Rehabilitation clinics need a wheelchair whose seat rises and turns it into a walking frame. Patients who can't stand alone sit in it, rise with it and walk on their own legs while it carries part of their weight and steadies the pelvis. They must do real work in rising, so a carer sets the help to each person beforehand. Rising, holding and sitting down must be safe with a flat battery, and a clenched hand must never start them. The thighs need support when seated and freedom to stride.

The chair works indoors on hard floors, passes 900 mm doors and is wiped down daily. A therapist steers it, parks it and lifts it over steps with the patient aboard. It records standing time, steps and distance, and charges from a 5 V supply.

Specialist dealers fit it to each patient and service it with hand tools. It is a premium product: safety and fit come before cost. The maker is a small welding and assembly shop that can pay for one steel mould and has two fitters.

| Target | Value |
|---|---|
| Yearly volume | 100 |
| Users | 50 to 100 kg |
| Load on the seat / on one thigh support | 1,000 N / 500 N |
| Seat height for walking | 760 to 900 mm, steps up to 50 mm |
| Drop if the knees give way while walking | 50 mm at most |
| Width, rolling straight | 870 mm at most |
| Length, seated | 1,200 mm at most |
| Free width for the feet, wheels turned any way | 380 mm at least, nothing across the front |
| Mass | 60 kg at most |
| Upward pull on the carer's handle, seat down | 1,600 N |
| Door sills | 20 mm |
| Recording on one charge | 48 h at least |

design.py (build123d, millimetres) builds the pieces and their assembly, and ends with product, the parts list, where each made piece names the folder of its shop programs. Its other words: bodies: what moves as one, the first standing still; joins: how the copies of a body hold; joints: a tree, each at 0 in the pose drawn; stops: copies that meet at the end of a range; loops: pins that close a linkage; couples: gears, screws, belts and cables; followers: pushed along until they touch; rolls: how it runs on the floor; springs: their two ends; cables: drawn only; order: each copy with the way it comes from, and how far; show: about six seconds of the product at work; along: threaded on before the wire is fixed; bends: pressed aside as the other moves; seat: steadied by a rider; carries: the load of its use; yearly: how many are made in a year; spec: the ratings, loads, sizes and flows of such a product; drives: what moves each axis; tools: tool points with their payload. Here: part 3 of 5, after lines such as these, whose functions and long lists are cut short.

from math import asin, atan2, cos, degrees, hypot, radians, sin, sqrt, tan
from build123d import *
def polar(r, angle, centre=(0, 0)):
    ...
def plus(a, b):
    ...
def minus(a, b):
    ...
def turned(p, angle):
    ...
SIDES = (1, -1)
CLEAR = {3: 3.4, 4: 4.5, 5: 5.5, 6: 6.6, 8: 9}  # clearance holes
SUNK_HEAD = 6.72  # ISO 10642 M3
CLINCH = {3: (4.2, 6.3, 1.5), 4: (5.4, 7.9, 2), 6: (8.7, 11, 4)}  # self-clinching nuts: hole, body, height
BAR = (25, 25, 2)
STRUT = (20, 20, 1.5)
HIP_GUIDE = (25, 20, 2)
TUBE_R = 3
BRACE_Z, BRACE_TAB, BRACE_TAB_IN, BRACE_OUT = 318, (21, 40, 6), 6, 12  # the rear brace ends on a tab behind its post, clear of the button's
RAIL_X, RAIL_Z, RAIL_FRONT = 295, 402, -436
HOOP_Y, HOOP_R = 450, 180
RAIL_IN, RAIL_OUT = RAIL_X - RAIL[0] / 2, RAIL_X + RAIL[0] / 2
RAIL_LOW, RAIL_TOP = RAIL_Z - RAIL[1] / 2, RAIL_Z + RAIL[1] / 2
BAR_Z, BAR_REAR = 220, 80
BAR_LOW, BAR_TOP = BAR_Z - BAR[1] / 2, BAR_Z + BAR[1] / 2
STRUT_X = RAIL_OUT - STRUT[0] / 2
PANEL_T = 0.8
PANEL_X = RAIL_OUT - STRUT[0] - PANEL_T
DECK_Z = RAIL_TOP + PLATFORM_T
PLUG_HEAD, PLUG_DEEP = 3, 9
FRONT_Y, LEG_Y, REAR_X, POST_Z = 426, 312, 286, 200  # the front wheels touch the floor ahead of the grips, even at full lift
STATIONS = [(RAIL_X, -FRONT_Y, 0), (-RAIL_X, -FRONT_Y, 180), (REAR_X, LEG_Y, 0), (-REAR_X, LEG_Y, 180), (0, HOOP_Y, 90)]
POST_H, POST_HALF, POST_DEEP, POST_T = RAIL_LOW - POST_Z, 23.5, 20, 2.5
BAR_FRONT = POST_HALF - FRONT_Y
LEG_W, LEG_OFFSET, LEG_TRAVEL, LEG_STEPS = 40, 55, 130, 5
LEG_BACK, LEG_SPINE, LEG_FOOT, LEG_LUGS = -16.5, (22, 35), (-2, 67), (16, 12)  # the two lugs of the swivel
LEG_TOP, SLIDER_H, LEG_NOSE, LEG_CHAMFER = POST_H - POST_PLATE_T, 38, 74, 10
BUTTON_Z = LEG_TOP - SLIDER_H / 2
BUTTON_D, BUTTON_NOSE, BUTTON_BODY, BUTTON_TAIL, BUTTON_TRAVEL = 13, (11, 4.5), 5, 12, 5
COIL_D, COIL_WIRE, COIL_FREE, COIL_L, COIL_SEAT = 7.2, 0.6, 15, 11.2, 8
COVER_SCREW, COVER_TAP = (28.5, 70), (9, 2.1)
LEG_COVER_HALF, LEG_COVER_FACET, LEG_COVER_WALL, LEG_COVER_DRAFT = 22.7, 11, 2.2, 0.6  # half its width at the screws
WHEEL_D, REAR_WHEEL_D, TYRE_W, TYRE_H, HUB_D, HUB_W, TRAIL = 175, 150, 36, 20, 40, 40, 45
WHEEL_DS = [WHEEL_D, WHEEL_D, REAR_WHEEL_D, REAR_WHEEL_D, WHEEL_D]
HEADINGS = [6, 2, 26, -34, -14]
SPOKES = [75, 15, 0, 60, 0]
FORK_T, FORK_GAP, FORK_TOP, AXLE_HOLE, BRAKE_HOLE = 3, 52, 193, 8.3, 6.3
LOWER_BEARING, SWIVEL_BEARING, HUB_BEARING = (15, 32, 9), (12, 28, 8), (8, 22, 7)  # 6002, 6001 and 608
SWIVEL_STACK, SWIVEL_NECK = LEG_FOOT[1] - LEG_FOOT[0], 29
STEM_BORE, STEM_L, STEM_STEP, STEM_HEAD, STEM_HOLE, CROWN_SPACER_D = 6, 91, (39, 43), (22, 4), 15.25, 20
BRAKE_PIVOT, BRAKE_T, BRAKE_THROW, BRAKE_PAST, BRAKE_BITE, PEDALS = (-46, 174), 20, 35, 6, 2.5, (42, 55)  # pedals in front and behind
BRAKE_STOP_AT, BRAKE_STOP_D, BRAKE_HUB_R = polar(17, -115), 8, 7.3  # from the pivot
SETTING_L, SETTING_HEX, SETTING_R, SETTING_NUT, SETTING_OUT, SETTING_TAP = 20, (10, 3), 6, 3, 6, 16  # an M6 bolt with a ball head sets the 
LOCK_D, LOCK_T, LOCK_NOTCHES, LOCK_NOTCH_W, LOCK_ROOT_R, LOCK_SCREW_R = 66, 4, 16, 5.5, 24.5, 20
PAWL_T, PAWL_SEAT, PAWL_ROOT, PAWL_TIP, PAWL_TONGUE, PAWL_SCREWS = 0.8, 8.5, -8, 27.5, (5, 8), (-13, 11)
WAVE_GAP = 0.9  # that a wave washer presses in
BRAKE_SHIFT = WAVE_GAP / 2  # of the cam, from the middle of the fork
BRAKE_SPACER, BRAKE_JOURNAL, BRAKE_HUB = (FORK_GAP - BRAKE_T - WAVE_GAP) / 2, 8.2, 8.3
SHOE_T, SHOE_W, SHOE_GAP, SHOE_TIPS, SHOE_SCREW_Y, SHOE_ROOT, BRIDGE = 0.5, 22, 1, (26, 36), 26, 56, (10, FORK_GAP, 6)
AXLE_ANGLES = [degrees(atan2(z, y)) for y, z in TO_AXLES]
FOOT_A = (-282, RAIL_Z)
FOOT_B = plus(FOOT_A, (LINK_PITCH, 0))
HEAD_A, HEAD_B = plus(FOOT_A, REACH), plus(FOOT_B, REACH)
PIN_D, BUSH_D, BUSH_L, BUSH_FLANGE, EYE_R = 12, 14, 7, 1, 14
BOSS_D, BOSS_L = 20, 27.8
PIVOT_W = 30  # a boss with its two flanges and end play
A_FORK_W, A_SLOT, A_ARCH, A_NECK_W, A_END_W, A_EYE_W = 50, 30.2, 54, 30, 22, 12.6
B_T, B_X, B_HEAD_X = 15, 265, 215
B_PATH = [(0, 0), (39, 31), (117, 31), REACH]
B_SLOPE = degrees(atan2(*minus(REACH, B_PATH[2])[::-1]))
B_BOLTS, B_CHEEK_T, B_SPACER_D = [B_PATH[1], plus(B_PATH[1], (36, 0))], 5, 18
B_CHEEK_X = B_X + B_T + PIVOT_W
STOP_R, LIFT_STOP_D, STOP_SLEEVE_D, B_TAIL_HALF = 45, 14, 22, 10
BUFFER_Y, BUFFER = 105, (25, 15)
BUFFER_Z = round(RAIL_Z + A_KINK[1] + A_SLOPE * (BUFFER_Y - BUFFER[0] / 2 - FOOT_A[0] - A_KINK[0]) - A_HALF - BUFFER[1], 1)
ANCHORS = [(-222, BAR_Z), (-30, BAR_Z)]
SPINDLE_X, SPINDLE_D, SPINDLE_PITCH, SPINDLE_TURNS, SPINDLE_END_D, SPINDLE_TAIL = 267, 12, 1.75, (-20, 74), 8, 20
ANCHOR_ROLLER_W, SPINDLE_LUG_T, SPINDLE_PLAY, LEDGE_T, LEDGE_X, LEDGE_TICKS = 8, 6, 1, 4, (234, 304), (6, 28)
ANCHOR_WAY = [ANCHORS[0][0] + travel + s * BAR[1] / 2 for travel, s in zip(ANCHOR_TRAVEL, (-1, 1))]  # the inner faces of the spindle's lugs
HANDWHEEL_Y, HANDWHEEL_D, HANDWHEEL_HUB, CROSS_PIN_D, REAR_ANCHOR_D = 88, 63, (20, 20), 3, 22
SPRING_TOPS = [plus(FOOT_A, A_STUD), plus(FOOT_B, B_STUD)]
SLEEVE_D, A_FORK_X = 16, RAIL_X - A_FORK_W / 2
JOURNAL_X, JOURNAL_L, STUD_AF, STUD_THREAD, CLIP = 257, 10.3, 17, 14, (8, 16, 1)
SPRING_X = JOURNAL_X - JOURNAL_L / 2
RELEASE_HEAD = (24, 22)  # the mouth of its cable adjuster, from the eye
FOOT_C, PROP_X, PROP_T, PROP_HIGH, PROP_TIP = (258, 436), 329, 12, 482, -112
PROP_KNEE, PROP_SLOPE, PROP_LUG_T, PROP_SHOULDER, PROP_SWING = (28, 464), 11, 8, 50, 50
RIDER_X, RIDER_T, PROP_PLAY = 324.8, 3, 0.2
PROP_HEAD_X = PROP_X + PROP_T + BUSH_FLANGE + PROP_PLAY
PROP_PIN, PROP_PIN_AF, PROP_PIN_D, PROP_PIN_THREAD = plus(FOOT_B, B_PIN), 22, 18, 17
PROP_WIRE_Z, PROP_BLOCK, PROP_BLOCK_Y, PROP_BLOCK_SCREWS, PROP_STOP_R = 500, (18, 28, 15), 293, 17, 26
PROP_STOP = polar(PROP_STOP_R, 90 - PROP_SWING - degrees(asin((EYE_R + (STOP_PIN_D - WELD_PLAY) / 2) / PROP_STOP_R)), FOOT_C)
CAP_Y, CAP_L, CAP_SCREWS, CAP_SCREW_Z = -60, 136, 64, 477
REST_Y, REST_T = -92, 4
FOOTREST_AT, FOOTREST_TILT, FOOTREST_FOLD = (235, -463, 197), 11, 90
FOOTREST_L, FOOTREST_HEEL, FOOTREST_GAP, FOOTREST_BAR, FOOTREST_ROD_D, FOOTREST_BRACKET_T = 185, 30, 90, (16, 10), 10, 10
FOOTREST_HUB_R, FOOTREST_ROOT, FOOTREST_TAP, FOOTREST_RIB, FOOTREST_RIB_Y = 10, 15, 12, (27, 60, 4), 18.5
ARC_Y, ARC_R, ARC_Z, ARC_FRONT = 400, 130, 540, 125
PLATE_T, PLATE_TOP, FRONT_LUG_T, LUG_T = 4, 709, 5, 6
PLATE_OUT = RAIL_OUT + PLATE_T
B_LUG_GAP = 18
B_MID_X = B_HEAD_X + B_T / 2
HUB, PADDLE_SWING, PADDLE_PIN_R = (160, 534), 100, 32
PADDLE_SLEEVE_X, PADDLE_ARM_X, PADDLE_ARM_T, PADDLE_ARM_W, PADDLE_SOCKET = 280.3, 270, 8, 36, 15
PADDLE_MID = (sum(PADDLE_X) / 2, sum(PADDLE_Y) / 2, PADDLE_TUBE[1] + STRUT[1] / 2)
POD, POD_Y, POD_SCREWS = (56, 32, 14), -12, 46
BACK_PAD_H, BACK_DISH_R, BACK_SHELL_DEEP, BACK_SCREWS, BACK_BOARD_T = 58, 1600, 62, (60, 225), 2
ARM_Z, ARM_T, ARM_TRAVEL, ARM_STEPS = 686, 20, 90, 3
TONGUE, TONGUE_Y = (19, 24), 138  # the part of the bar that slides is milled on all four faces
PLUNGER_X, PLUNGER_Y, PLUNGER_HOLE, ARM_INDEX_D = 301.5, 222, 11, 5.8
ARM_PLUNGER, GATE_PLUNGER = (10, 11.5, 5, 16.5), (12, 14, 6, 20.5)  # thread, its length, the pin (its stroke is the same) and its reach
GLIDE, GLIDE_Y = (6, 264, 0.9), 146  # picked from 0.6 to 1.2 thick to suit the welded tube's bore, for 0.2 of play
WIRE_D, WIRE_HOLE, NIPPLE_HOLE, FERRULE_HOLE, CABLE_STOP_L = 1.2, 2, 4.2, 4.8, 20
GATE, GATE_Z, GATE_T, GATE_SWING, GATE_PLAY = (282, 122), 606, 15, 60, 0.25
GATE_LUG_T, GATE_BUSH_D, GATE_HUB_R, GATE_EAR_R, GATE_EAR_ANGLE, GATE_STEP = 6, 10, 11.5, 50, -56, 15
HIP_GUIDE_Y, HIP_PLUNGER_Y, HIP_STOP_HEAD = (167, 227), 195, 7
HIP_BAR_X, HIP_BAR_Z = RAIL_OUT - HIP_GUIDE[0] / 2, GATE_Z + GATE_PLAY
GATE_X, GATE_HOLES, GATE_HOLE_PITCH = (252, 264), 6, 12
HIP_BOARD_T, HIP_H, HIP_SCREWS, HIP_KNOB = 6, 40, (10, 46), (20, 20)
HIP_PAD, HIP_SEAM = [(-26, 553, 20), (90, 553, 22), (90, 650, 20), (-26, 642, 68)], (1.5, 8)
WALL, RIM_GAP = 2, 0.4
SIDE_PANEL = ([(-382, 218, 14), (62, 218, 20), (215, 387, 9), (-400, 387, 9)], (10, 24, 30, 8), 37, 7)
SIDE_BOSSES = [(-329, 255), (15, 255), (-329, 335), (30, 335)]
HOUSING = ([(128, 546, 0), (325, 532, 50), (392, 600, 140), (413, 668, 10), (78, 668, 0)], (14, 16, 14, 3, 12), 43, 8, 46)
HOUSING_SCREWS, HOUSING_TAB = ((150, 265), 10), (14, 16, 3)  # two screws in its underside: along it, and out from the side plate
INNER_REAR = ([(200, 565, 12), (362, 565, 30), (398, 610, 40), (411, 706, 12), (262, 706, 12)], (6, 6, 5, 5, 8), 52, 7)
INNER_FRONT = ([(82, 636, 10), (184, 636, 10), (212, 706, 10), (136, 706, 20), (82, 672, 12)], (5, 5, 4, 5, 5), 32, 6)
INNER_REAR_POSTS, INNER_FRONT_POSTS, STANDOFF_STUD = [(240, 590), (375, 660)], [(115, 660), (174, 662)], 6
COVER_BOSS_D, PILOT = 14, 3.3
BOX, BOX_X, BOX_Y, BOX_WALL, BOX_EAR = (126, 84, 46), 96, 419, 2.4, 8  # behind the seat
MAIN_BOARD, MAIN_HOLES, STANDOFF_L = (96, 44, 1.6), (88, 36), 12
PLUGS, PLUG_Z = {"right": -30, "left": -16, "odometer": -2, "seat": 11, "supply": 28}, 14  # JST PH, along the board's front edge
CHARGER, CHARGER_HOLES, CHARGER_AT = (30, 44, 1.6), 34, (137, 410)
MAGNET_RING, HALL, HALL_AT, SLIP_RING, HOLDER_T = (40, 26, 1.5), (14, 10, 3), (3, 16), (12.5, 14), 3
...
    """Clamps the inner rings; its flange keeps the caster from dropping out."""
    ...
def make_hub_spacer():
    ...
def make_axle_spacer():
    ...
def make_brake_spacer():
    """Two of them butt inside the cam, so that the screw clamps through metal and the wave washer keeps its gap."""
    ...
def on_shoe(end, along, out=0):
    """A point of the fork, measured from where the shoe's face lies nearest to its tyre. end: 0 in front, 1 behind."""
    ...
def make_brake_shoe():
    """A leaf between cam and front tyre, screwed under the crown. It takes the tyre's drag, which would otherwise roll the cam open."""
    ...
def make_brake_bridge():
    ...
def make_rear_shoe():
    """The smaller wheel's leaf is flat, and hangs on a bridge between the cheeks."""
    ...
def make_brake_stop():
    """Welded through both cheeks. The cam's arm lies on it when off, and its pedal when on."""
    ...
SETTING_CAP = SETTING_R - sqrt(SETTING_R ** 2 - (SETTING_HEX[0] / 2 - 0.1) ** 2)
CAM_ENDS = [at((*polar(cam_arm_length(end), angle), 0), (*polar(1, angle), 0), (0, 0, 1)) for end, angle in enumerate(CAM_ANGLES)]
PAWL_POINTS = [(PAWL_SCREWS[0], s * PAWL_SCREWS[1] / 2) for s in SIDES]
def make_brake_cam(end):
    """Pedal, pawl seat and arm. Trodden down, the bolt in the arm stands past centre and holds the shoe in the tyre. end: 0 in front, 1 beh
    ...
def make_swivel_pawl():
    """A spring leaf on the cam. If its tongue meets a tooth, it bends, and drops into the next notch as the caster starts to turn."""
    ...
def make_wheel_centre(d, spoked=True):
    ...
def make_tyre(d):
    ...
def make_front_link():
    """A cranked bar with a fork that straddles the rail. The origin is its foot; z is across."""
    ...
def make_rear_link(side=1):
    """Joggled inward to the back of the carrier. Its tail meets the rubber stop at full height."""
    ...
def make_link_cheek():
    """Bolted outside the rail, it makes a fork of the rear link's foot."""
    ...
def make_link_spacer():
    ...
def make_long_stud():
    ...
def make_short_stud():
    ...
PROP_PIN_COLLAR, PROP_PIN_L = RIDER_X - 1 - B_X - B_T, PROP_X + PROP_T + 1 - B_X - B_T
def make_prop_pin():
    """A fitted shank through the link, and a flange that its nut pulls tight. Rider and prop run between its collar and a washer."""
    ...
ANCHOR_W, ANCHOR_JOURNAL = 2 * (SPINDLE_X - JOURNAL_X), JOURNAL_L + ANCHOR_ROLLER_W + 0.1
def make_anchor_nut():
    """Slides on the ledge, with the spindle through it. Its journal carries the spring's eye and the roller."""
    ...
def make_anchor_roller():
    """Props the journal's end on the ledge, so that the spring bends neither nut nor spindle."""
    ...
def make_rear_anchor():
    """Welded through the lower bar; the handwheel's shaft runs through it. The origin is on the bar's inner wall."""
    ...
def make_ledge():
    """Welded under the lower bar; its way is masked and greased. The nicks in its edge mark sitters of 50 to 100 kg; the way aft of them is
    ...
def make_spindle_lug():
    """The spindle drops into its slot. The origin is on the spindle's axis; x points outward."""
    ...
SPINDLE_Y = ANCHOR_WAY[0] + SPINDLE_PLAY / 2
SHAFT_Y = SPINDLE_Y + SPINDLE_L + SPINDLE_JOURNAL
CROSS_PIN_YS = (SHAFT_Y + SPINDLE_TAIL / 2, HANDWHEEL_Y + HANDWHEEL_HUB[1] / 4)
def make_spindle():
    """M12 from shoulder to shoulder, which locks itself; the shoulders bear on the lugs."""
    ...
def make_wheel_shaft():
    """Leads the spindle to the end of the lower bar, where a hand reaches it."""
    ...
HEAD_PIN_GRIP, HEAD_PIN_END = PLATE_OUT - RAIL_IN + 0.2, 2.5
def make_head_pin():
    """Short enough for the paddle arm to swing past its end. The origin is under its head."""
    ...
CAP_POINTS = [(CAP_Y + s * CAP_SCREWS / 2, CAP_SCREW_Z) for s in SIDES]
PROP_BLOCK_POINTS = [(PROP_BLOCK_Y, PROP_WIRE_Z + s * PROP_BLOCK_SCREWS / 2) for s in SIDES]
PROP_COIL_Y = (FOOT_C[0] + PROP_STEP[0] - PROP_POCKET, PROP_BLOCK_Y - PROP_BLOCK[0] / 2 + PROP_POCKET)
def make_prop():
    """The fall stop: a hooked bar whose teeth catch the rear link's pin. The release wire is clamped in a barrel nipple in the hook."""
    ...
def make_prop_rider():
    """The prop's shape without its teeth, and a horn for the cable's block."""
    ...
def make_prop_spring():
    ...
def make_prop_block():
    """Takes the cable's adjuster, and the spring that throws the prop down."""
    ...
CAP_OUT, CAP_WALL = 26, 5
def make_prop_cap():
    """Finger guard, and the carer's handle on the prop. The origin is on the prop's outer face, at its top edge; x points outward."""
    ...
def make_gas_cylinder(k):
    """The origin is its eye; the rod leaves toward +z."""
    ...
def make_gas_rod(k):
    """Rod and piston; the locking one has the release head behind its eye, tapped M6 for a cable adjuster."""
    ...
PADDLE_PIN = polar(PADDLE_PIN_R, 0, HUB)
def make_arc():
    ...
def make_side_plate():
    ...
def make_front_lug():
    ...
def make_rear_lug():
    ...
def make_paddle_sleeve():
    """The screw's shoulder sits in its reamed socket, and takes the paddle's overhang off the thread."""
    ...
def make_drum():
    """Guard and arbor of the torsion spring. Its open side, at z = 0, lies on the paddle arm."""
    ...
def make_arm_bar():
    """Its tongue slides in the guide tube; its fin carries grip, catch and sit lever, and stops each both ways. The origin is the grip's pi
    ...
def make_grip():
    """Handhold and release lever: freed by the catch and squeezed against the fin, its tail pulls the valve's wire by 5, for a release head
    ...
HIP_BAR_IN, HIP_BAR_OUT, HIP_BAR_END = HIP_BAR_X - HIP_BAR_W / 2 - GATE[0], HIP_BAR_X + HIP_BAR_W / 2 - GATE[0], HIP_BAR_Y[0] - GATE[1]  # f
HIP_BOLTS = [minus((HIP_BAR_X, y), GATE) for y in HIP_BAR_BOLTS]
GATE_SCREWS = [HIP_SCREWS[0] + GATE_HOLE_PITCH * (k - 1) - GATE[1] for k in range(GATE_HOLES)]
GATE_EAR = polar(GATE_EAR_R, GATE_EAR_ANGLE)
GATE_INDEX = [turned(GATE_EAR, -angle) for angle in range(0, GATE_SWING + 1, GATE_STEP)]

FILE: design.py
def make_gate():
    """Swings the hip pad in, and carries the plunger in its ear. Heel and horn stop on the hip bar; the row of holes sets the pad on it."""
    (x0, x1), (x, y), r, heel = (x - GATE[0] for x in GATE_X), GATE_EAR, 11, HIP_BAR_OUT - 1
    hub = [polar(GATE_HUB_R, 40), (0, GATE_HUB_R / cos(radians(50)), GATE_HUB_R), polar(GATE_HUB_R, 140)]
    horn = [(*turned(c[:2], GATE_SWING), *c[2:]) for c in ((HIP_BAR_IN, 19), (HIP_BAR_IN, 25), (-6, 25, 4))]
    corners = [(x0, -134, 3), (x1, -134, 3), (x1, y - r - 4, 4), (x + r, y - r, r - 1), (x + r, y + r, r - 1), (heel, y + r, 2), (heel, HIP_BAR_END), (heel - 6, HIP_BAR_END), *hub, *horn, (-17, -12, 15), (x0, -36, 25)]
    with BuildPart() as gate:
        slab(outline(corners), -GATE_T / 2, GATE_T / 2)
        bore(GATE_BUSH_D, [(0, 0)])
        bore(GATE_PLUNGER[0], [GATE_EAR])
        bore(CLEAR[5], [(y, 0) for y in GATE_SCREWS], plane=Plane.YZ)
    return gate.part


GATE_LUG = [(HIP_BAR_OUT, HIP_GUIDE_Y[0] - GATE[1]), (HIP_BAR_IN, HIP_GUIDE_Y[0] - GATE[1]), (-11, 10, 11)]


def make_gate_lug():
    """Bolted under the hip bar, on two shims that give the gate its play."""
    return plate([*GATE_LUG, (-11, -11, 10), (12, -11, 10), (HIP_BAR_OUT, HIP_BAR_END, 10)], GATE_LUG_T, [(6.2, [(0, 0), *HIP_BOLTS])])


def make_index_plate():
    """The gate's upper lug, with a hole for each step of the pad."""
    rim, (x, y) = GATE_EAR_R + 9, GATE_EAR
    front = [(*polar(rim, GATE_EAR_ANGLE - GATE_SWING - 4), 7), *((*polar(rim + 1, GATE_EAR_ANGLE - GATE_SWING * k / 3), 45) for k in (2, 1)), (*polar(rim + 1, GATE_EAR_ANGLE + 5), 8)]
    return plate([*GATE_LUG, (-12, -18, 20), (-29, -39, 7), *front, (x + 9, y + 10, 5), (HIP_BAR_OUT, y + 10, 2)], GATE_LUG_T, [(6.2, [(0, 0), *HIP_BOLTS, *GATE_INDEX])])


def make_gate_bush():
    return ring(GATE_BUSH_D - 0.08, 6.2, GATE_T + 2 * GATE_PLAY, 0.3)


HIP_POINTS = [(y, GATE_Z) for y in HIP_SCREWS]


def make_hip_board():
    return plate(inset(HIP_PAD, 1), HIP_BOARD_T, [(5, HIP_POINTS)], datum=HIP_POINTS[0])


def make_hip_pad(side=1):
    """A quarter round, with a welt along its seam."""
    rim, (proud, high) = [(*minus(c[:2], HIP_POINTS[0]), c[2]) for c in HIP_PAD], HIP_SEAM
    with BuildPart() as pad:
        add(dome(inset(rim, proud), 1.5, HIP_H, 14))
        add(dome(rim, 0.3, high, 1.2))
    return handed(pad.part, -side)


# ---------------------------------------------------------------- covers and boxes

def make_side_panel(side=1):
    return tray(SIDE_PANEL, side)


def under_housing(y, side=1):
    """A screw's seat on the housing's underside, in the housing's frame: z points out of the wall, and y along it to the side plate."""
    (a, b), lean, depth, out = (Vector(*c[:2]) for c in HOUSING[0][:2]), HOUSING[1][0], HOUSING[2], HOUSING_SCREWS[1]
    along = (b - a).normalized()
    slope = (Vector(-along.Y, along.X) * lean + Vector(0, 0, side * depth)) / depth
    return at(a + (b - a) * ((y - a.X) / (b - a).X) + slope * out, along.cross(slope) * side, along * -side)


def make_housing(side=1):
    return tray(HOUSING, side, cuts=[under_housing(y) * Pos(0, 0, -2 * WALL) * Solid.make_cylinder(CLEAR[4] / 2, 4 * WALL) for y in HOUSING_SCREWS[0]])


HOUSING_SLANT = atan2(HOUSING[1][0], HOUSING[2])
HOUSING_TAB_FOOT = HOUSING_SCREWS[1] / cos(HOUSING_SLANT) - (WALL + HOUSING_TAB[2]) * tan(HOUSING_SLANT)


def make_housing_tab():
    """Welded on the side plate, leaning as the housing's wall does. The origin is its thread."""
    w, h, t = HOUSING_TAB
    return plate(symmetric([(w / 2, HOUSING_TAB_FOOT - h, 4), (w / 2, HOUSING_TAB_FOOT)]), t, [(4, [(0, 0)])])


GUIDE_NOTCH = ((205, 235), HIP_GUIDE[1] + 4, HIP_GUIDE[0] + 1)  # from and to, width and depth


def make_inner_rear(side=1):
    """Its front wall is notched for the hip pad's guide."""
    (front, rear), wide, deep = GUIDE_NOTCH
    return tray(INNER_REAR, -side, INNER_REAR_POSTS, cuts=[Pos(front, HIP_BAR_Z - wide / 2) * Solid.make_box(rear - front, wide, deep)])


def make_inner_front(side=1):
    return tray(INNER_FRONT, -side, INNER_FRONT_POSTS)


SIDE_BOSS_L, HOUSING_BOSS_L, PILOT_DEEP = STRUT[0] + SIDE_PANEL[2] - WALL, HOUSING[2] - WALL, 18


def cover_boss(length):
    r = COVER_BOSS_D / 2
    with BuildPart() as boss:
        spin([(PILOT / 2, 0), (r, 0), (r, length), (0, length), (0, PILOT_DEEP + 1), (PILOT / 2, PILOT_DEEP)])
    return boss.part


def make_side_boss():
    return cover_boss(SIDE_BOSS_L)


def make_housing_boss():
    return cover_boss(HOUSING_BOSS_L)


JACK_AT, SWITCH_AT = (-25, 24), (20, 24)

def make_box(battery=False):
    """A lid that is screwed down on the platform, with cable notches in its rim."""
    w, d, h = BOX
    screws = BOX_SCREWS[1 if battery else -1]
    with BuildPart() as box:
        slab(outline(rectangle(w, d, 14)), 0, h)
        chamfer(box.edges().group_by(Axis.Z)[-1], 4)
        for s, (x, y) in zip(SIDES, screws):
            slab(outline([(s * w / 2, 0), (s * (w / 2 + 2 * BOX_EAR - 2), 0), (s * (w / 2 + 2 * BOX_EAR - 2), 6), (s * w / 2, 18)]), -8, 8, Plane.XZ.offset(-y))
            slab(Pos(x + s * 4, y) * outline(rectangle(18, 10, 3)), 4, h, mode=Mode.SUBTRACT)
        bore(CLEAR[4], screws)
        slab(outline(rectangle(w - 2 * BOX_WALL, d - 2 * BOX_WALL, 14 - BOX_WALL)), 0, h - BOX_WALL - 2, mode=Mode.SUBTRACT)
        slab(outline(rectangle(w - 2 * BOX_WALL - 6, d - 2 * BOX_WALL - 6, 9)), 0, h - BOX_WALL, mode=Mode.SUBTRACT)
        for x, high in [(0, 6)] if battery else [(x, PLUG_Z + 3) for x in PLUGS.values()]:
            slab(Pos(x, 0) * outline(rectangle(6, 2 * high, 3)), d / 2 - 5, d / 2, Plane.XZ, Mode.SUBTRACT)
        if battery:
            bore(8.2, [JACK_AT], -d / 2, -d / 2 + 5, Plane.XZ)
            slab(Pos(*SWITCH_AT) * outline(rectangle(19.2, 12.9)), -d / 2, -d / 2 + 5, Plane.XZ, Mode.SUBTRACT)
    return box.part


def make_main_board():
    return plate(rectangle(*MAIN_BOARD[:2], 2), MAIN_BOARD[2], [(3.2, [minus(p, MAIN_AT) for p in MAIN_POSTS])])


def make_charger_board():
    return plate(rectangle(*CHARGER[:2], 2), CHARGER[2], [(3.2, [minus(p, CHARGER_AT) for p in CHARGER_POSTS])])


def make_slip_ring_holder():
    """Screwed to the leg's spine. The origin is on the swivel's axis."""
    x, z = LEG_SPINE[1] - LEG_OFFSET, HOLDER_SCREW_Z - SLIP_Z
    with BuildPart() as holder:
        slab(outline([(x, -10), (10, -10, 10), (10, 10, 10), (x, 10)]), 0, SLIP_RING[1])
        slab(outline([(-10, 0), (10, 0), (10, z + 6, 4), (-10, z + 6, 4)]), x, x + HOLDER_T, Plane.YZ)
        bore(SLIP_RING[0] + 0.2, [(0, 0)])
        bore(CLEAR[4], [(0, z)], plane=Plane.YZ)
    return holder.part


# ---------------------------------------------------------------- standard parts

BUTTON_HEADS = {4: (7.6, 2.2, 2.5), 5: (9.5, 2.75, 3), 6: (10.5, 3.3, 4), 8: (14, 4.4, 5)}  # ISO 7380: head, height, key
PAN_HEADS = {2.2: (4, 1.8), 3: (5.6, 2.4), 4.2: (8, 3.4)}
SHOULDER_SCREWS = {8: (6, 11, 13, 5.5, 4), 12: (10, 16, 18, 9, 6)}  # ISO 7379: thread, its length, head, height, key
LOCKNUTS = {6: (10, 5.2, 7), 8: (13, 6.8, 9.2), 10: (16, 8.4, 11.4), 12: (18, 10.8, 14.4)}  # ISO 7040: flats, hexagon, height


def shank(d, length):
    return [(0, -length), (0.4 * d, -length), (d / 2, 0.6 - length), (d / 2, 0)]


def make_button_screw(d, length):
    head, high, key = BUTTON_HEADS[d]
    with BuildPart() as screw:
        spin([*shank(d, length), (head / 2, 0), (head / 2, 0.15 * high), (0.38 * head, 0.8 * high, 0.3 * head), (0.62 * key, high), (0, high)])
        slab(hexagon(key), 0.35 * high, high, mode=Mode.SUBTRACT)
    return screw.part


def make_pan_screw(d, length, pointed=False):
    head, high = PAN_HEADS[d]
    tip = [(0, -length), (0.1 * d, -length), (d / 2, 0.8 * d - length), (d / 2, 0)] if pointed else shank(d, length)
    with BuildPart() as screw:
        spin([*tip, (head / 2, 0), (head / 2, high, high / 2), (0, high)])
        for angle in (0, 90):
            slab(Rot(0, 0, angle) * outline(rectangle(head / 2, head / 8)), high / 2, high, mode=Mode.SUBTRACT)
    return screw.part


def make_cap_screw(d, length):
    with BuildPart() as screw:
        spin([*shank(d, length), (0.875 * d, 0), (0.875 * d, d - 0.4), (0.875 * d - 0.4, d), (0, d)])
        slab(hexagon(0.75 * d), 0.45 * d, d, mode=Mode.SUBTRACT)
    return screw.part


def make_sunk_screw(length):
    """ISO 10642 M3."""
    with BuildPart() as screw:
        spin([*shank(3, length)[:-1], (1.5, 1.5 - SUNK_HEAD / 2), (SUNK_HEAD / 2, 0), (0, 0)])
        slab(hexagon(2), -1.3, 0, mode=Mode.SUBTRACT)
    return screw.part


def make_setting_bolt():
    flats, high = SETTING_HEX
    with BuildPart() as bolt:
        with Locations((0, 0, high + SETTING_CAP - SETTING_R)):
            Sphere(SETTING_R)
        split(bisect_by=Plane.XY.offset(high), keep=Keep.TOP)
        slab(hexagon(flats), 0, high)
        spin([*shank(6, SETTING_L), (0, 0)])
    return bolt.part


def make_shoulder_screw(length, d=PIN_D):
    """ISO 7379, shoulder f9."""
    r, (thread_d, thread_l, head, high, key) = d / 2 - 0.02, SHOULDER_SCREWS[d]
    with BuildPart() as screw:
        spin([*((x, z - length) for x, z in shank(thread_d, thread_l)), (r, -length), (r, 0), (head / 2, 0), (head / 2, high - 0.8), (head / 2 - 0.8, high), (0, high)])
        slab(hexagon(key), 0.45 * high, high, mode=Mode.SUBTRACT)
    return screw.part


def make_locknut(d):
    flats, body, high = LOCKNUTS[d]
    with BuildPart() as nut:
        slab(hexagon(flats), 0, body)
        spin([(0, body), (0.47 * flats, body), (0.4 * flats, high), (0, high)])
        bore(d, [(0, 0)])
    return nut.part


def make_bush():
    """The flange stands on z = 0, the sleeve reaches down."""
    b = PIN_D / 2 + 0.02
    with BuildPart() as bush:
        spin([(b, BUSH_FLANGE - BUSH_L), (BUSH_D / 2, BUSH_FLANGE - BUSH_L), (BUSH_D / 2, 0), (10, 0), (10, BUSH_FLANGE), (b, BUSH_FLANGE)])
    return bush.part


def make_bearing_ring(size, outer):
    d, outside, width = size
    part = d + 0.32 * (outside - d)
    return ring(outside, part + 0.1, width) if outer else ring(part, d, width)


def make_clip():
    groove, outside, t = CLIP
    return plate(rectangle(outside, outside, outside / 2), t, [(groove, [(0, 0)])], [[(-outside, -0.42 * groove), (0, -0.42 * groove), (0, 0.42 * groove), (-outside, 0.42 * groove)]])


def make_plug(size):
    w, h, wall = size
    with BuildPart() as plug:
        slab(outline(rectangle(w, h, TUBE_R)), 0, PLUG_HEAD)
        fillet(plug.edges().group_by(Axis.Z)[-1], 1.5)
        slab(outline(rectangle(w - 2 * wall, h - 2 * wall, TUBE_R - wall)), -PLUG_DEEP, 0)
        slab(outline(rectangle(w - 4 * wall, h - 4 * wall, 1)), -PLUG_DEEP, 0, mode=Mode.SUBTRACT)
    return plug.part


def make_clinch_nut(d):
    hole, body, high = CLINCH[d]
    with BuildPart() as nut:
        spin([(d / 2, -0.9), (hole / 2, -0.9), (hole / 2, 0), (body / 2, 0), (body / 2, high), (d / 2, high)])
    return nut.part


def make_standoff(d, flats, length, male):
    with BuildPart() as standoff:
        slab(hexagon(flats), 0, length)
        bore(d, [(0, 0)], length - 12, length)
        if male:
            spin([*shank(d, STANDOFF_STUD), (0, 0)])
        else:
            bore(d, [(0, 0)], 0, 12)
    return standoff.part


def make_buffer():
    d, h = BUFFER
    with BuildPart() as buffer:
        spin([*shank(6, 10), (d / 2, 0), (d / 2, h, 2), (0, h)])
    return buffer.part


def make_plunger_body(size):
    """Its fine thread lies below z = 0."""
    d, length, pin, _ = size
    with BuildPart() as body:
        slab(hexagon(d + 2), 0, 5)
        spin([(0, -length), (d / 2, -length), (d / 2, 0), (d / 2 - 0.5, 0), (d / 2 - 0.5, 16), (0, 16)])
        bore(pin + 0.05, [(0, 0)], -length, 13)
        bore(3.05, [(0, 0)])
    return body.part


def make_plunger_pin(size):
    d, _, stroke, tip = size
    r, collar = stroke / 2, 13 - stroke
    with BuildPart() as pin:
        spin([(0, -tip), (r - 0.5, -tip), (r, 0.5 - tip), (r, collar), (1.5, collar), (1.5, 16), (d / 2 + 1, 16), (d / 2 + 1, 24, 2), (d + 0.5, 29, 2), (d + 0.5, 35, 3), (0, 35)])
    return pin.part


def make_knob():
    """Its M5 stud lies below z = 0."""
    (d, high), stud = HIP_KNOB, GATE_X[1] - GATE_X[0] + HIP_BOARD_T
    with BuildPart() as knob:
        spin([*shank(5, stud), (6, 0), (6, high - 10), (d / 2, high - 10, 1), (d / 2, high, 3), (0, high)])
        bore(3, [polar(d / 2 + 0.7, 30 * k) for k in range(12)], 0, high)
    return knob.part


def make_handwheel():
    r, (hub, long) = HANDWHEEL_D / 2, HANDWHEEL_HUB
    with BuildPart() as wheel:
        spin([(SPINDLE_D / 2, 0), (hub / 2, 0), (hub / 2, long / 2), (r, long / 2, 4), (r, long, 4), (SPINDLE_D / 2, long)])
        add(Pos(0, r - 10, long) * Solid.revolve(Plane.XZ * outline([(0, 0), (5, 0), (7, 34, 5), (0, 34)]), 360, Axis.Z))
        bore(CROSS_PIN_D, [(0, CROSS_PIN_YS[1] - HANDWHEEL_Y)], plane=Plane.YZ)
    return wheel.part


ADJUSTER_THREAD, ADJUSTER_L = 14, 20


def make_cable_adjuster():
    """A hollow M6 screw below z = 0, with its lock nut on that level."""
    with BuildPart() as adjuster:
        slab(hexagon(10), 0, 3)
        spin([*shank(6, ADJUSTER_THREAD), (3, 8), (4, 8), (4, ADJUSTER_L), (0, ADJUSTER_L)])
        bore(WIRE_HOLE, [(0, 0)])
        bore(FERRULE_HOLE, [(0, 0)], 10, ADJUSTER_L)
    return adjuster.part


def make_block(size, r=1, holes=()):
    return plate(rectangle(*size[:2], r), size[2], holes)


def make_cable_clip():
    """Its sole is z = 0; the cables run along x."""
    w, h, l = CABLE_CLIP
    with BuildPart() as clip:
        slab(outline([(-w / 2, 0), (w / 2, 0), (w / 2, h, 3), (-w / 2, h, 3)]), -l / 2, l / 2, Plane.YZ)
        slab(Pos(0, h / 2) * outline(rectangle(*CLIP_WAY, 2)), -l, l, Plane.YZ, Mode.SUBTRACT)
    return clip.part


def make_jack():
    with BuildPart() as jack:
        spin([(0, -13), (3.25, -13), (3.25, -8), (4, -8), (4, 0), (5, 0), (5, 2), (2.8, 2), (2.8, -7), (0, -7)])
    return jack.part


def make_thin_nut(d, flats, high):
    with BuildPart() as nut:
        slab(hexagon(flats), 0, high)
        bore(d, [(0, 0)])
    return nut.part


def make_rocker():
    with BuildPart() as switch:
        Box(19, 12.7, 11, align=TOP)
        Box(7.8, 4.8, 17.1, align=TOP)
        Box(21, 15, 2, align=BOTTOM)
        slab(outline([(-8.3, 2), (8.3, 2), (8.3, 5), (-8.3, 3)]), -5, 5, Plane.XZ)
    return switch.part


def make_slip_rotor():
    with BuildPart() as rotor:
        spin([(0, -7), (STEM_BORE / 2 - 0.05, -7), (STEM_BORE / 2 - 0.05, 0), (2.5, 0), (2.5, 9), (0, 9)])
    return rotor.part


def make_slip_stator():
    with BuildPart() as stator:
        spin([(2.55, 0), (SLIP_RING[0] / 2, 0), (SLIP_RING[0] / 2, SLIP_RING[1]), (0, SLIP_RING[1]), (0, 9.1), (2.55, 9.1)])
    return stator.part


# ---------------------------------------------------------------- places

def across(s, x, point, out=1):
    """On side s at x and (y, z), with its z pointing outward (out = 1) or inward."""
    return at((s * x, *point), (s * out, 0, 0), (0, 1, 0))


def flat(s, x, t=0, point=(0, 0)):
    """A piece drawn in (y, z), whose inner face lies at x; a mirrored or centred one has t = 0."""
    return at((x if s > 0 else -x - t, *point), (1, 0, 0), (0, 1, 0))


def level(s, x, y, z, t):
    """A level plate; on the right it lies upside down."""
    return Pos(x, y, z) if s > 0 else Pos(-x, y, z + t) * Rot(0, 180, 0)


def along_spindle(s, y):
    """On the spindle's axis, with z pointing aft and x up."""
    return at((s * SPINDLE_X, y, BAR_Z), (0, 1, 0), (0, 0, 1))


def brace_place(name, s):
    a, b, normal = (Vector(s * p[0], *p[1:]) for p in BRACES[name])
    way = (b - a).normalized()
    return at(a, way, normal - way * normal.dot(way))


def under_link(s, x, along):
    """On the underside of a rear link's long flank, whose inner face lies at x."""
    way, down = polar(1, B_SLOPE), polar(1, B_SLOPE - 90)
    return at((s * (x + B_T / 2), *polar(EYE_R, B_SLOPE - 90, polar(along, B_SLOPE, plus(FOOT_B, B_PATH[2])))), (0, *down), (0, *way))


def spring_place(s, k, top):
    a, b = (Vector(s * SPRING_X, *p) for p in (ANCHORS[k], SPRING_TOPS[k]))
    return at(b, a - b, (1, 0, 0)) if top else at(a, b - a, (1, 0, 0))


ROOM = Rot(0, 0, -90)
POSTS = [Pos(x, y, POST_Z) * Rot(0, 0, angle) for x, y, angle in STATIONS]
SWIVELS = [post * Pos(LEG_OFFSET, 0, LEG_FOOT[0]) for post in POSTS]
CASTERS = [Pos(p.position.X, p.position.Y, 0) * Rot(0, 0, heading) for p, heading in zip(SWIVELS, HEADINGS)]
WHEELS = [caster * flat(1, 0, 0, (TRAIL, d / 2)) for caster, d in zip(CASTERS, WHEEL_DS)]
FOOTRESTS = [at((s * FOOTREST_AT[0], *FOOTREST_AT[1:]), (0, s * cos(radians(FOOTREST_TILT)), -s * sin(radians(FOOTREST_TILT))), (-s, 0, 0)) for s in SIDES]
FOOTREST_DECK = FOOTREST_AT[2] + (FOOTREST_HUB_R + FOOTREST_BRACKET_T) / cos(radians(FOOTREST_TILT))
FOOTREST_RIBS = [at((s * (RAIL_X - POST_DEEP), y + FOOTREST_RIB[2] * (s < 0), FOOTREST_DECK - (y - FOOTREST_AT[1]) * tan(radians(FOOTREST_TILT))), (0, s, 0), (-s, 0, 0))
                 for s in SIDES for y in (e * FOOTREST_RIB_Y - FRONT_Y - FOOTREST_RIB[2] / 2 for e in SIDES)]
BRAKES = [caster * flat(1, 0, 0, BRAKE_PIVOT) for caster in CASTERS[:4]]
PAWLS = [brake * at((0, PAWL_SEAT, 0), (0, 1, 0), (1, 0, 0)) for brake in BRAKES]
SETTINGS = [brake * Pos(0, 0, BRAKE_SHIFT) * CAM_ENDS[k // 2] for k, brake in enumerate(BRAKES)]
SHOES = [*(caster * at((0, SHOE_SCREW_Y, CROWN_LOW - SHOE_T), (0, 0, 1), (0, 1, 0)) for caster in CASTERS[:2]),
         *(caster * at((0, *on_shoe(1, SHOE_ROOT)), (0, *polar(-1, AXLE_ANGLES[1])), (0, *polar(1, AXLE_ANGLES[1] + 90))) for caster in CASTERS[2:4])]
BUTTONS = [post * at((POST_T - POST_DEEP, 0, BUTTON_Z), (-1, 0, 0)) for post in POSTS]
GATE_PLUNGERS = [at((s * (GATE[0] + GATE_EAR[0]), GATE[1] + GATE_EAR[1], GATE_Z - GATE_T / 2), (0, 0, -1)) for s in SIDES]
GLIDES = [p for a in SIDES for b in SIDES for p in (at((a * TONGUE[0] / 2, 0, b * (TONGUE[1] / 2 - 4)), (a, 0, 0), (0, 0, 1)), at((b * (TONGUE[0] / 2 - 4), 0, a * TONGUE[1] / 2), (0, 0, a), (1, 0, 0)))]  # beside each edge of the tongue
PODS = [Pos(s * PADDLE_MID[0], POD_Y, PADDLE_MID[2]) for s in SIDES]
FLIP = Rot(180, 0, 0)
HUB_X = PADDLE_SLEEVE_X - PIVOT_W / 2
STUD_CLIPS = [(ANCHOR_JOURNAL, ANCHORS[0]), *((JOURNAL_L, p) for p in (ANCHORS[1], *SPRING_TOPS))]
VALVE_ADJUSTERS = [spring_place(s, 1, True) * at((0, -RELEASE_HEAD[0], RELEASE_HEAD[1]), (0, -1, 0)) for s in SIDES]
PROP_BLOCK_X = RIDER_X + RIDER_T + PROP_BLOCK[2] / 2
GATE_LOW, GATE_HIGH = (GATE_Z + s * (GATE_T / 2 + GATE_PLAY) for s in (-1, 1))
GATE_BOLTS = [(s * (GATE[0] + x), GATE[1] + y) for s in SIDES for x, y in ((0, 0), *HIP_BOLTS)]
HIP_PLUNGER_X = RAIL_OUT - HIP_GUIDE[0] - (PLATE_OUT - PLUNGER_X)
PLUNGERS = [(s, x, p) for s in SIDES for x, p in ((PLUNGER_X, (PLUNGER_Y, ARM_Z)), (HIP_PLUNGER_X, (HIP_PLUNGER_Y, HIP_BAR_Z)))]  # of armrest and hip bar
UNDER_HOUSINGS = [flat(s, PLATE_OUT) * under_housing(y, s) for s in SIDES for y in HOUSING_SCREWS[0]]
BOARD_Z = -STRUT[0] / 2 - BACK_BOARD_T
CLIPS = [[at((s * 150, 353, DECK_Z), (0, 0, 1), (s, 0, 0)), *(at((s * PANEL_X, y, 325), (-s, 0, 0), (0, -1, 0)) for y in (120, -60)),
          under_link(s, B_X, 70), under_link(s, B_HEAD_X, 310), at((s * 205, -22, PADDLE_MID[2]), (0, 0, -1), (-s, 0, 0))] for s in SIDES]
ODOMETER_CLIP = at((0, 453, DECK_Z), (0, 0, 1), (0, -1, 0))

if __name__ == "__main__":
    boss, bush, washer, nut, coil = make_pivot_boss(), make_bush(), ring(20, 10.5, 2), make_locknut(10), make_coil()
    post, post_plate, strut, stop_pin, shoulder_50, gate = make_post(), make_post_plate(), make_strut(), make_stop_pin(), make_shoulder_screw(A_FORK_W), make_gate()
    leg, rod, button, leg_cover, cheek, stem, lock_ring = make_leg(), make_guide_rod(), make_button(), make_leg_cover(), make_fork_cheek(), make_stem(), make_lock_ring()
    front_link, prop, shoulder_30, side_plate, arm_bar, grip, drum = make_front_link(), make_prop(), make_shoulder_screw(30), make_side_plate(), make_arm_bar(), make_grip(), make_drum()
    m4, tapping, wide_washer, glide = make_button_screw(4, 10), make_pan_screw(4.2, 16, True), ring(22, 6.6, 2), make_block(GLIDE, 0)
    assembly = Compound(children=[
        ROOM * Pos(0, 0, RAIL_Z) * make_hoop(),  # Hoop-1
        *[ROOM * p * post for p in POSTS],  # Post
        *[ROOM * p * Pos(0, 0, z) * post_plate for p in POSTS for z in (0, LEG_TOP)],  # Post plate
        *[ROOM * across(s, RAIL_X, f) * boss for s in SIDES for f in (FOOT_A, FOOT_B)],  # Pivot boss
        *[ROOM * at((s * RAIL_X, BAR_FRONT, BAR_Z), (0, 1, 0), (1, 0, 0)) * make_lower_bar() for s in SIDES],  # Lower bar
        *[ROOM * Pos(s * STRUT_X, BAR_REAR - STRUT[1] / 2, BAR_TOP) * strut for s in SIDES],  # Strut
        *[ROOM * flat(s, PANEL_X, PANEL_T, (0, BAR_TOP)) * make_inner_panel() for s in SIDES],  # Inner panel
        *[ROOM * level(s, SPINDLE_X, ANCHORS[0][0], BAR_LOW - LEDGE_T, LEDGE_T) * make_ledge() for s in SIDES],  # Ledge
        *[ROOM * at((s * SPINDLE_X, y + (e + s) * SPINDLE_LUG_T / 2, BAR_Z), (0, -s, 0), (s, 0, 0)) * make_spindle_lug() for s in SIDES for y, e in zip(ANCHOR_WAY, (-1, 1))],  # Spindle lug
        *[ROOM * across(s, RAIL_IN, ANCHORS[1], -1) * make_rear_anchor() for s in SIDES],  # Rear anchor
        *[ROOM * brace_place("side", s) * make_brace("side") for s in SIDES],  # Side brace
        *[ROOM * flat(s, BRACE_TAB_X, BRACE_TAB[2], (LEG_Y + POST_HALF, BRACE_Z)) * make_brace_tab() for s in SIDES],  # Brace tab
        *[ROOM * brace_place("rear", s) * make_brace("rear") for s in SIDES],  # Rear brace
        *[ROOM * Pos(s * RAIL_X, BUFFER_Y, RAIL_TOP) * make_pedestal() for s in SIDES],  # Pedestal
        *[ROOM * across(s, RAIL_OUT, polar(STOP_R, 0, FOOT_B), -1) * make_lift_stop() for s in SIDES],  # Lift stop
        *[ROOM * across(s, RAIL_OUT, PADDLE_PIN, -1) * stop_pin for s in SIDES],  # Stop pin
        *[ROOM * across(s, PROP_X + PROP_T, PROP_STOP, -1) * stop_pin for s in SIDES],  # Stop pin
        *[ROOM * at((s * RAIL_OUT, REST_Y + s * REST_T / 2, RAIL_Z), (0, -s, 0), (s, 0, 0)) * make_prop_rest() for s in SIDES],  # Prop rest
        *[ROOM * flat(s, RAIL_OUT - TUBE_R - PROP_LUG_T, PROP_LUG_T, FOOT_C) * make_prop_lug() for s in SIDES],  # Prop lug
        *[ROOM * across(s, RIDER_X - PROP_PLAY, FOOT_C, -1) * make_prop_boss() for s in SIDES],  # Prop boss
        ROOM * Pos(0, HOOP_Y, RAIL_TOP) * make_platform(),  # Platform-1
        *[ROOM * at((s * RAIL_X, BAR_REAR, BAR_Z), (0, 1, 0), (1, 0, 0)) * make_plug(BAR) for s in SIDES],  # Bar plug
        *[ROOM * Pos(s * RAIL_X, RAIL_FRONT, RAIL_LOW) * make_nose_cap() for s in SIDES],  # Nose cap
        *[ROOM * Pos(s * RAIL_X, BUFFER_Y, BUFFER_Z) * make_buffer() for s in SIDES],  # Buffer
        *[ROOM * across(s, B_X, polar(STOP_R, 0, FOOT_B)) * ring(STOP_SLEEVE_D, LIFT_STOP_D, B_T) for s in SIDES],  # Stop buffer
        *[ROOM * across(s, RAIL_X + e * BOSS_L / 2, f, e) * bush for s in SIDES for f in (FOOT_A, FOOT_B) for e in SIDES],  # Foot bush
        ROOM * flat(1, RAIL_OUT) * make_side_panel(1),  # Left side panel-1
        ROOM * flat(-1, RAIL_OUT) * make_side_panel(-1),  # Right side panel-1
        *[ROOM * across(s, PANEL_X + PANEL_T, p) * make_side_boss() for s in SIDES for p in SIDE_BOSSES],  # Side boss
        *[ROOM * across(s, PANEL_X, p, -1) * tapping for s in SIDES for p in SIDE_BOSSES],  # Side screw

        *[ROOM * p * at((0, FOOTREST_HUB_R + FOOTREST_BRACKET_T * (s > 0), 0), (0, -s, 0), (1, 0, 0)) * make_footrest_bracket() for s, p in zip(SIDES, FOOTRESTS)],  # Footrest bracket
        *[ROOM * p * make_footrest_rib() for p in FOOTREST_RIBS],  # Footrest rib
        *[ROOM * p * Pos(0, 0, 0.05 - FOOTREST_GAP / 2) * make_footrest_tube() for p in FOOTRESTS],  # Footrest tube
        *[ROOM * p * Pos(0, 0, FOOTREST_GAP / 2 - WAVE_GAP + 0.25) * ring(20, 12.5, 0.5) for p in FOOTRESTS],  # Footrest washer
        *[ROOM * p * Pos(0, FOOTREST_L, -FOOTREST_GAP / 2) * make_footrest_rod() for p in FOOTRESTS],  # Footrest rod
        *[ROOM * p * Pos(0, 0, -FOOTREST_W / 2) * make_footrest_pin() for p in FOOTRESTS],  # Footrest pin
        *[ROOM * p * Pos(0, 0, z) * make_footrest_bar() for p in FOOTRESTS for z in (FOOTREST_GAP / 2, -FOOTREST_GAP / 2 - FOOTREST_BAR[1])],  # Footrest bar
        *[ROOM * p * at((0, FOOTREST_L, e * FOOTREST_W / 2), (0, 0, e)) * make_button_screw(6, 20) for p in FOOTRESTS for e in SIDES],  # Footrest screw
        *[ROOM * p * at((0, 0, e * FOOTREST_W / 2), (0, 0, e)) * wide_washer for p in FOOTRESTS for e in SIDES],  # Hinge washer
        *[ROOM * p * at((0, 0, e * (FOOTREST_W / 2 + 2)), (0, 0, e)) * make_button_screw(6, 12) for p in FOOTRESTS for e in SIDES],  # Hinge screw

        *[ROOM * p * leg for p in POSTS],  # Leg
        *[ROOM * p * Pos(*q) * rod for p in POSTS for q in ROD_POINTS],  # Guide rod
        *[ROOM * p * FLIP * wide_washer for p in POSTS],  # Rod washer
        *[ROOM * p * FLIP * Pos(0, 0, 2) * make_button_screw(6, 8) for p in POSTS],  # Rod screw
        *[ROOM * p * button for p in BUTTONS],  # Snap button
        *[ROOM * p * Pos(0, 0, -BUTTON_BODY - BUTTON_TAIL - COIL_L) * coil for p in BUTTONS],  # Button spring
        *[ROOM * p * leg_cover for p in POSTS],  # Leg cover
        *[ROOM * p * at((COVER_SCREW[0], e * LEG_COVER_HALF, COVER_SCREW[1]), (0, e, 0)) * m4 for p in POSTS for e in SIDES],  # Leg cover screw
        *[ROOM * p * Pos(0, 0, SWIVEL_STACK - SWIVEL_BEARING[2]) * make_bearing_ring(SWIVEL_BEARING, True) for p in SWIVELS],  # Swivel outer ring
        *[ROOM * p * Pos(0, 0, SWIVEL_STACK - SWIVEL_BEARING[2]) * make_bearing_ring(SWIVEL_BEARING, False) for p in SWIVELS],  # Swivel inner ring
        *[ROOM * p * make_bearing_ring(LOWER_BEARING, True) for p in SWIVELS],  # Lower swivel outer ring
        *[ROOM * p * make_bearing_ring(LOWER_BEARING, False) for p in SWIVELS],  # Lower swivel inner ring
        *[ROOM * p * Pos(0, 0, -LOCK_T) * lock_ring for p in SWIVELS[:4]],  # Lock ring
        *[ROOM * p * Pos(*q, 0.1 - LOCK_T) * FLIP * make_sunk_screw(10) for p in SWIVELS[:4] for q in LOCK_POINTS],  # Lock ring screw
        *[ROOM * p * Pos(0, 0, CROWN_LOW) * make_fork_crown() for p in CASTERS],  # Fork crown

        *[ROOM * p * flat(s, FORK_GAP / 2, FORK_T) * cheek for p in CASTERS for s in SIDES],  # Fork cheek
        *[ROOM * p * Pos(0, 0, FORK_TOP + CROWN_SPACER_L) * stem for p in CASTERS],  # Stem
        *[ROOM * p * Pos(0, 0, FORK_TOP) * make_crown_spacer() for p in CASTERS],  # Crown spacer
        *[ROOM * p * Pos(0, 0, LOWER_BEARING[2]) * make_stem_spacer() for p in SWIVELS],  # Stem spacer
        *[ROOM * p * Pos(0, 0, SWIVEL_STACK) * make_stem_collar() for p in SWIVELS],  # Stem collar
        *[ROOM * p * Pos(0, 0, SWIVEL_STACK + COLLAR_NECK + COLLAR_FLANGE) * make_locknut(12) for p in SWIVELS],  # Stem nut
        *[ROOM * p * Rot(0, 0, a) * make_wheel_centre(WHEEL_D) for p, a in zip(WHEELS[:2], SPOKES)],  # Front wheel
        *[ROOM * p * make_tyre(WHEEL_D) for p in WHEELS[:2]],  # Front tyre
        *[ROOM * p * Rot(0, 0, a) * make_wheel_centre(REAR_WHEEL_D) for p, a in zip(WHEELS[2:4], SPOKES[2:])],  # Rear wheel
        *[ROOM * p * make_tyre(REAR_WHEEL_D) for p in WHEELS[2:4]],  # Rear tyre
        ROOM * WHEELS[4] * make_wheel_centre(WHEEL_D, False),  # Disc wheel-1
        ROOM * WHEELS[4] * make_tyre(WHEEL_D),  # Disc tyre-1
        *[ROOM * p * Pos(0, 0, z) * make_bearing_ring(HUB_BEARING, True) for p in WHEELS for z in (HUB_W / 2 - HUB_BEARING[2], -HUB_W / 2)],  # Hub outer ring
        *[ROOM * p * Pos(0, 0, z) * make_bearing_ring(HUB_BEARING, False) for p in WHEELS for z in (HUB_W / 2 - HUB_BEARING[2], -HUB_W / 2)],  # Hub inner ring
        *[ROOM * p * Pos(0, 0, HUB_BEARING[2] - HUB_W / 2) * make_hub_spacer() for p in WHEELS],  # Hub spacer
        *[ROOM * p * Pos(0, 0, z) * make_axle_spacer() for p in WHEELS for z in (HUB_W / 2, -FORK_GAP / 2)],  # Axle spacer
        *[ROOM * p * Pos(0, 0, FORK_HALF) * make_button_screw(8, 70) for p in WHEELS],  # Axle
        *[ROOM * p * FLIP * Pos(0, 0, FORK_HALF) * make_locknut(8) for p in WHEELS],  # Axle nut
        *[ROOM * p * Pos(0, 0, BRAKE_SHIFT) * make_brake_cam(0) for p in BRAKES[:2]],  # Front brake cam
        *[ROOM * p * Pos(0, 0, BRAKE_SHIFT) * make_brake_cam(1) for p in BRAKES[2:]],  # Rear brake cam
        *[ROOM * p * Pos(0, 0, SETTING_OUT) * make_setting_bolt() for p in SETTINGS],  # Setting bolt
        *[ROOM * p * make_thin_nut(6, SETTING_HEX[0], SETTING_NUT) for p in SETTINGS],  # Setting nut
        *[ROOM * p * make_swivel_pawl() for p in PAWLS],  # Swivel pawl
        *[ROOM * p * Pos(*q, PAWL_T) * m4 for p in PAWLS for q in PAWL_POINTS],  # Pawl screw
        *[ROOM * p * Pos(*BRAKE_STOP_AT, -FORK_HALF) * make_brake_stop() for p in BRAKES],  # Brake stop
        *[ROOM * p * at((0, 0, e * FORK_GAP / 2), (0, 0, -e)) * make_brake_spacer() for p in BRAKES for e in SIDES],  # Brake spacer
        *[ROOM * p * Pos(0, 0, BRAKE_SPACER - FORK_GAP / 2 + 0.2) * ring(16, 8.4, 0.5) for p in BRAKES],  # Wave washer
        *[ROOM * p * Pos(0, 0, SHOE_T) * make_brake_bridge() for p in SHOES[2:]],  # Brake bridge
        *[ROOM * p * make_brake_shoe() for p in CASTERS[:2]],  # Brake shoe
        *[ROOM * p * make_rear_shoe() for p in SHOES[2:]],  # Rear brake shoe
        *[ROOM * p * Pos(*q) * FLIP * make_button_screw(4, 6) for p in SHOES for q in SHOE_POINTS],  # Shoe screw
        *[ROOM * p * Pos(0, 0, FORK_HALF) * make_button_screw(6, 70) for p in BRAKES],  # Brake screw
        *[ROOM * p * FLIP * Pos(0, 0, FORK_HALF) * make_locknut(6) for p in BRAKES],  # Brake nut

        *[ROOM * flat(s, RAIL_X, 0, FOOT_A) * front_link for s in SIDES],  # Front link
        ROOM * flat(1, B_X, 0, FOOT_B) * make_rear_link(1),  # Left rear link-1
        ROOM * flat(-1, B_X, 0, FOOT_B) * make_rear_link(-1),  # Right rear link-1
        *[ROOM * across(s, x + e * w / 2, p, e) * bush for s in SIDES for x, w, p in ((RAIL_X, A_EYE_W, HEAD_A), (B_MID_X, B_T, HEAD_B)) for e in SIDES],  # Head bush
        *[ROOM * flat(s, B_CHEEK_X, B_CHEEK_T, FOOT_B) * make_link_cheek() for s in SIDES],  # Link cheek
        *[ROOM * across(s, B_X + B_T, plus(FOOT_B, p)) * make_link_spacer() for s in SIDES for p in B_BOLTS],  # Link spacer
        *[ROOM * across(s, B_CHEEK_X + B_CHEEK_T, plus(FOOT_B, p)) * make_button_screw(8, 50) for s in SIDES for p in B_BOLTS],  # Cheek screw
        *[ROOM * across(s, x, f, -1) * shoulder_50 for s in SIDES for x, f in ((A_FORK_X, FOOT_A), (B_X, FOOT_B))],  # Foot screw
        *[ROOM * across(s, x + A_FORK_W, f) * washer for s in SIDES for x, f in ((A_FORK_X, FOOT_A), (B_X, FOOT_B))],  # Foot washer
        *[ROOM * across(s, x + A_FORK_W + 2, f) * nut for s in SIDES for x, f in ((A_FORK_X, FOOT_A), (B_X, FOOT_B))],  # Foot nut
        *[ROOM * across(s, PLATE_OUT, HEAD_A) * make_head_pin() for s in SIDES],  # Head pin
        *[ROOM * across(s, PLATE_OUT - HEAD_PIN_GRIP - 0.05, HEAD_A, -1) * make_clip() for s in SIDES],  # Pin clip
        *[ROOM * across(s, B_MID_X + PIVOT_W / 2, HEAD_B) * shoulder_30 for s in SIDES],  # Rear head screw
        *[ROOM * across(s, B_MID_X - PIVOT_W / 2, HEAD_B, -1) * washer for s in SIDES],  # Head washer
        *[ROOM * across(s, B_MID_X - PIVOT_W / 2 - 2, HEAD_B, -1) * nut for s in SIDES],  # Head nut
        *[ROOM * flat(s, PROP_X, PROP_T, FOOT_C) * prop for s in SIDES],  # Prop
        *[ROOM * across(s, PROP_X + (1 + e) * PROP_T / 2, FOOT_C, e) * bush for s in SIDES for e in SIDES],  # Prop bush
        *[ROOM * flat(s, RIDER_X, RIDER_T, FOOT_C) * make_prop_rider() for s in SIDES],  # Prop rider
        *[ROOM * flat(s, RIDER_X + RIDER_T, PROP_BLOCK[2], (PROP_BLOCK_Y, PROP_WIRE_Z)) * make_prop_block() for s in SIDES],  # Prop block
        *[ROOM * across(s, RIDER_X, p, -1) * make_button_screw(4, 12) for s in SIDES for p in PROP_BLOCK_POINTS],  # Block screw
        *[ROOM * at((s * PROP_BLOCK_X, PROP_BLOCK_Y + PROP_BLOCK[0] / 2, PROP_WIRE_Z), (0, 1, 0)) * make_cable_adjuster() for s in SIDES],  # Cable adjuster
        *[ROOM * at((s * (PROP_BLOCK_X + PROP_X + PROP_T / 2) / 2, PROP_COIL_Y[0], PROP_WIRE_Z), (0, 1, 0)) * make_prop_spring() for s in SIDES],  # Prop spring
        *[ROOM * across(s, PROP_HEAD_X, FOOT_C) * shoulder_50 for s in SIDES],  # Prop screw
        *[ROOM * across(s, B_X + B_T, PROP_PIN) * make_prop_pin() for s in SIDES],  # Prop pin
        *[ROOM * across(s, x, p, -1) * washer for s in SIDES for x, p in ((PROP_HEAD_X - PROP_SHOULDER, FOOT_C), (B_X, PROP_PIN))],  # Prop washer
        *[ROOM * across(s, x - 2, p, -1) * nut for s in SIDES for x, p in ((PROP_HEAD_X - PROP_SHOULDER, FOOT_C), (B_X, PROP_PIN))],  # Prop nut
        *[ROOM * across(s, B_X + B_T + PROP_PIN_L, PROP_PIN) * wide_washer for s in SIDES],  # Pin washer
        *[ROOM * across(s, B_X + B_T + PROP_PIN_L + 2, PROP_PIN) * make_button_screw(6, 8) for s in SIDES],  # Pin screw
        *[ROOM * Pos(s * (PROP_X + PROP_T), CAP_Y, PROP_HIGH) * Rot(0, 0, 90 - 90 * s) * make_prop_cap() for s in SIDES],  # Prop cap
        *[ROOM * across(s, PROP_X + PROP_T + CAP_WALL, p) * make_button_screw(4, 16) for s in SIDES for p in CAP_POINTS],  # Cap screw
        *[ROOM * across(s, JOURNAL_X, ANCHORS[0], -1) * make_anchor_nut() for s in SIDES],  # Anchor nut
        *[ROOM * across(s, JOURNAL_X - JOURNAL_L, ANCHORS[0], -1) * make_anchor_roller() for s in SIDES],  # Anchor roller
        *[ROOM * along_spindle(s, SPINDLE_Y) * make_spindle() for s in SIDES],  # Spindle
        *[ROOM * along_spindle(s, SHAFT_Y) * make_wheel_shaft() for s in SIDES],  # Wheel shaft
        *[ROOM * along_spindle(s, HANDWHEEL_Y) * make_handwheel() for s in SIDES],  # Handwheel
        *[ROOM * Pos(s * SPINDLE_X, CROSS_PIN_YS[0], BAR_Z - SPINDLE_D / 2) * ring(CROSS_PIN_D, 0, SPINDLE_D, 0.3) for s in SIDES],  # Spindle pin
        *[ROOM * Pos(s * SPINDLE_X, CROSS_PIN_YS[1], BAR_Z - HANDWHEEL_HUB[0] / 2) * ring(CROSS_PIN_D, 0, HANDWHEEL_HUB[0], 0.3) for s in SIDES],  # Handwheel pin
        *[ROOM * across(s, A_FORK_X, SPRING_TOPS[0], -1) * make_long_stud() for s in SIDES],  # Long stud
        *[ROOM * across(s, B_X, SPRING_TOPS[1], -1) * make_short_stud() for s in SIDES],  # Short stud
        *[ROOM * across(s, JOURNAL_X - length - 0.05, p, -1) * make_clip() for s in SIDES for length, p in STUD_CLIPS],  # Stud clip
        *[ROOM * spring_place(s, 0, True) * make_gas_cylinder(0) for s in SIDES],  # Gas spring cylinder
        *[ROOM * spring_place(s, 0, False) * make_gas_rod(0) for s in SIDES],  # Gas spring rod
        *[ROOM * spring_place(s, 1, False) * make_gas_cylinder(1) for s in SIDES],  # Locking spring cylinder
        *[ROOM * spring_place(s, 1, True) * make_gas_rod(1) for s in SIDES],  # Locking spring rod
        *[ROOM * p * make_cable_adjuster() for p in VALVE_ADJUSTERS],  # Valve adjuster

        ROOM * Pos(0, 0, ARC_Z) * make_arc(),  # Carrier arc-1
        *[ROOM * flat(s, RAIL_OUT, PLATE_T, HEAD_A) * side_plate for s in SIDES],  # Side plate
        *[ROOM * flat(s, x, FRONT_LUG_T, HEAD_A) * make_front_lug() for s in SIDES for x in (RAIL_OUT - FRONT_LUG_T, RAIL_IN)],  # Front lug
        *[ROOM * flat(s, x, LUG_T, HEAD_B) * make_rear_lug() for s in SIDES for x in (B_MID_X + B_LUG_GAP / 2, B_MID_X - B_LUG_GAP / 2 - LUG_T)],  # Rear lug
        *[ROOM * across(s, PADDLE_SLEEVE_X, HUB) * make_paddle_sleeve() for s in SIDES],  # Paddle sleeve
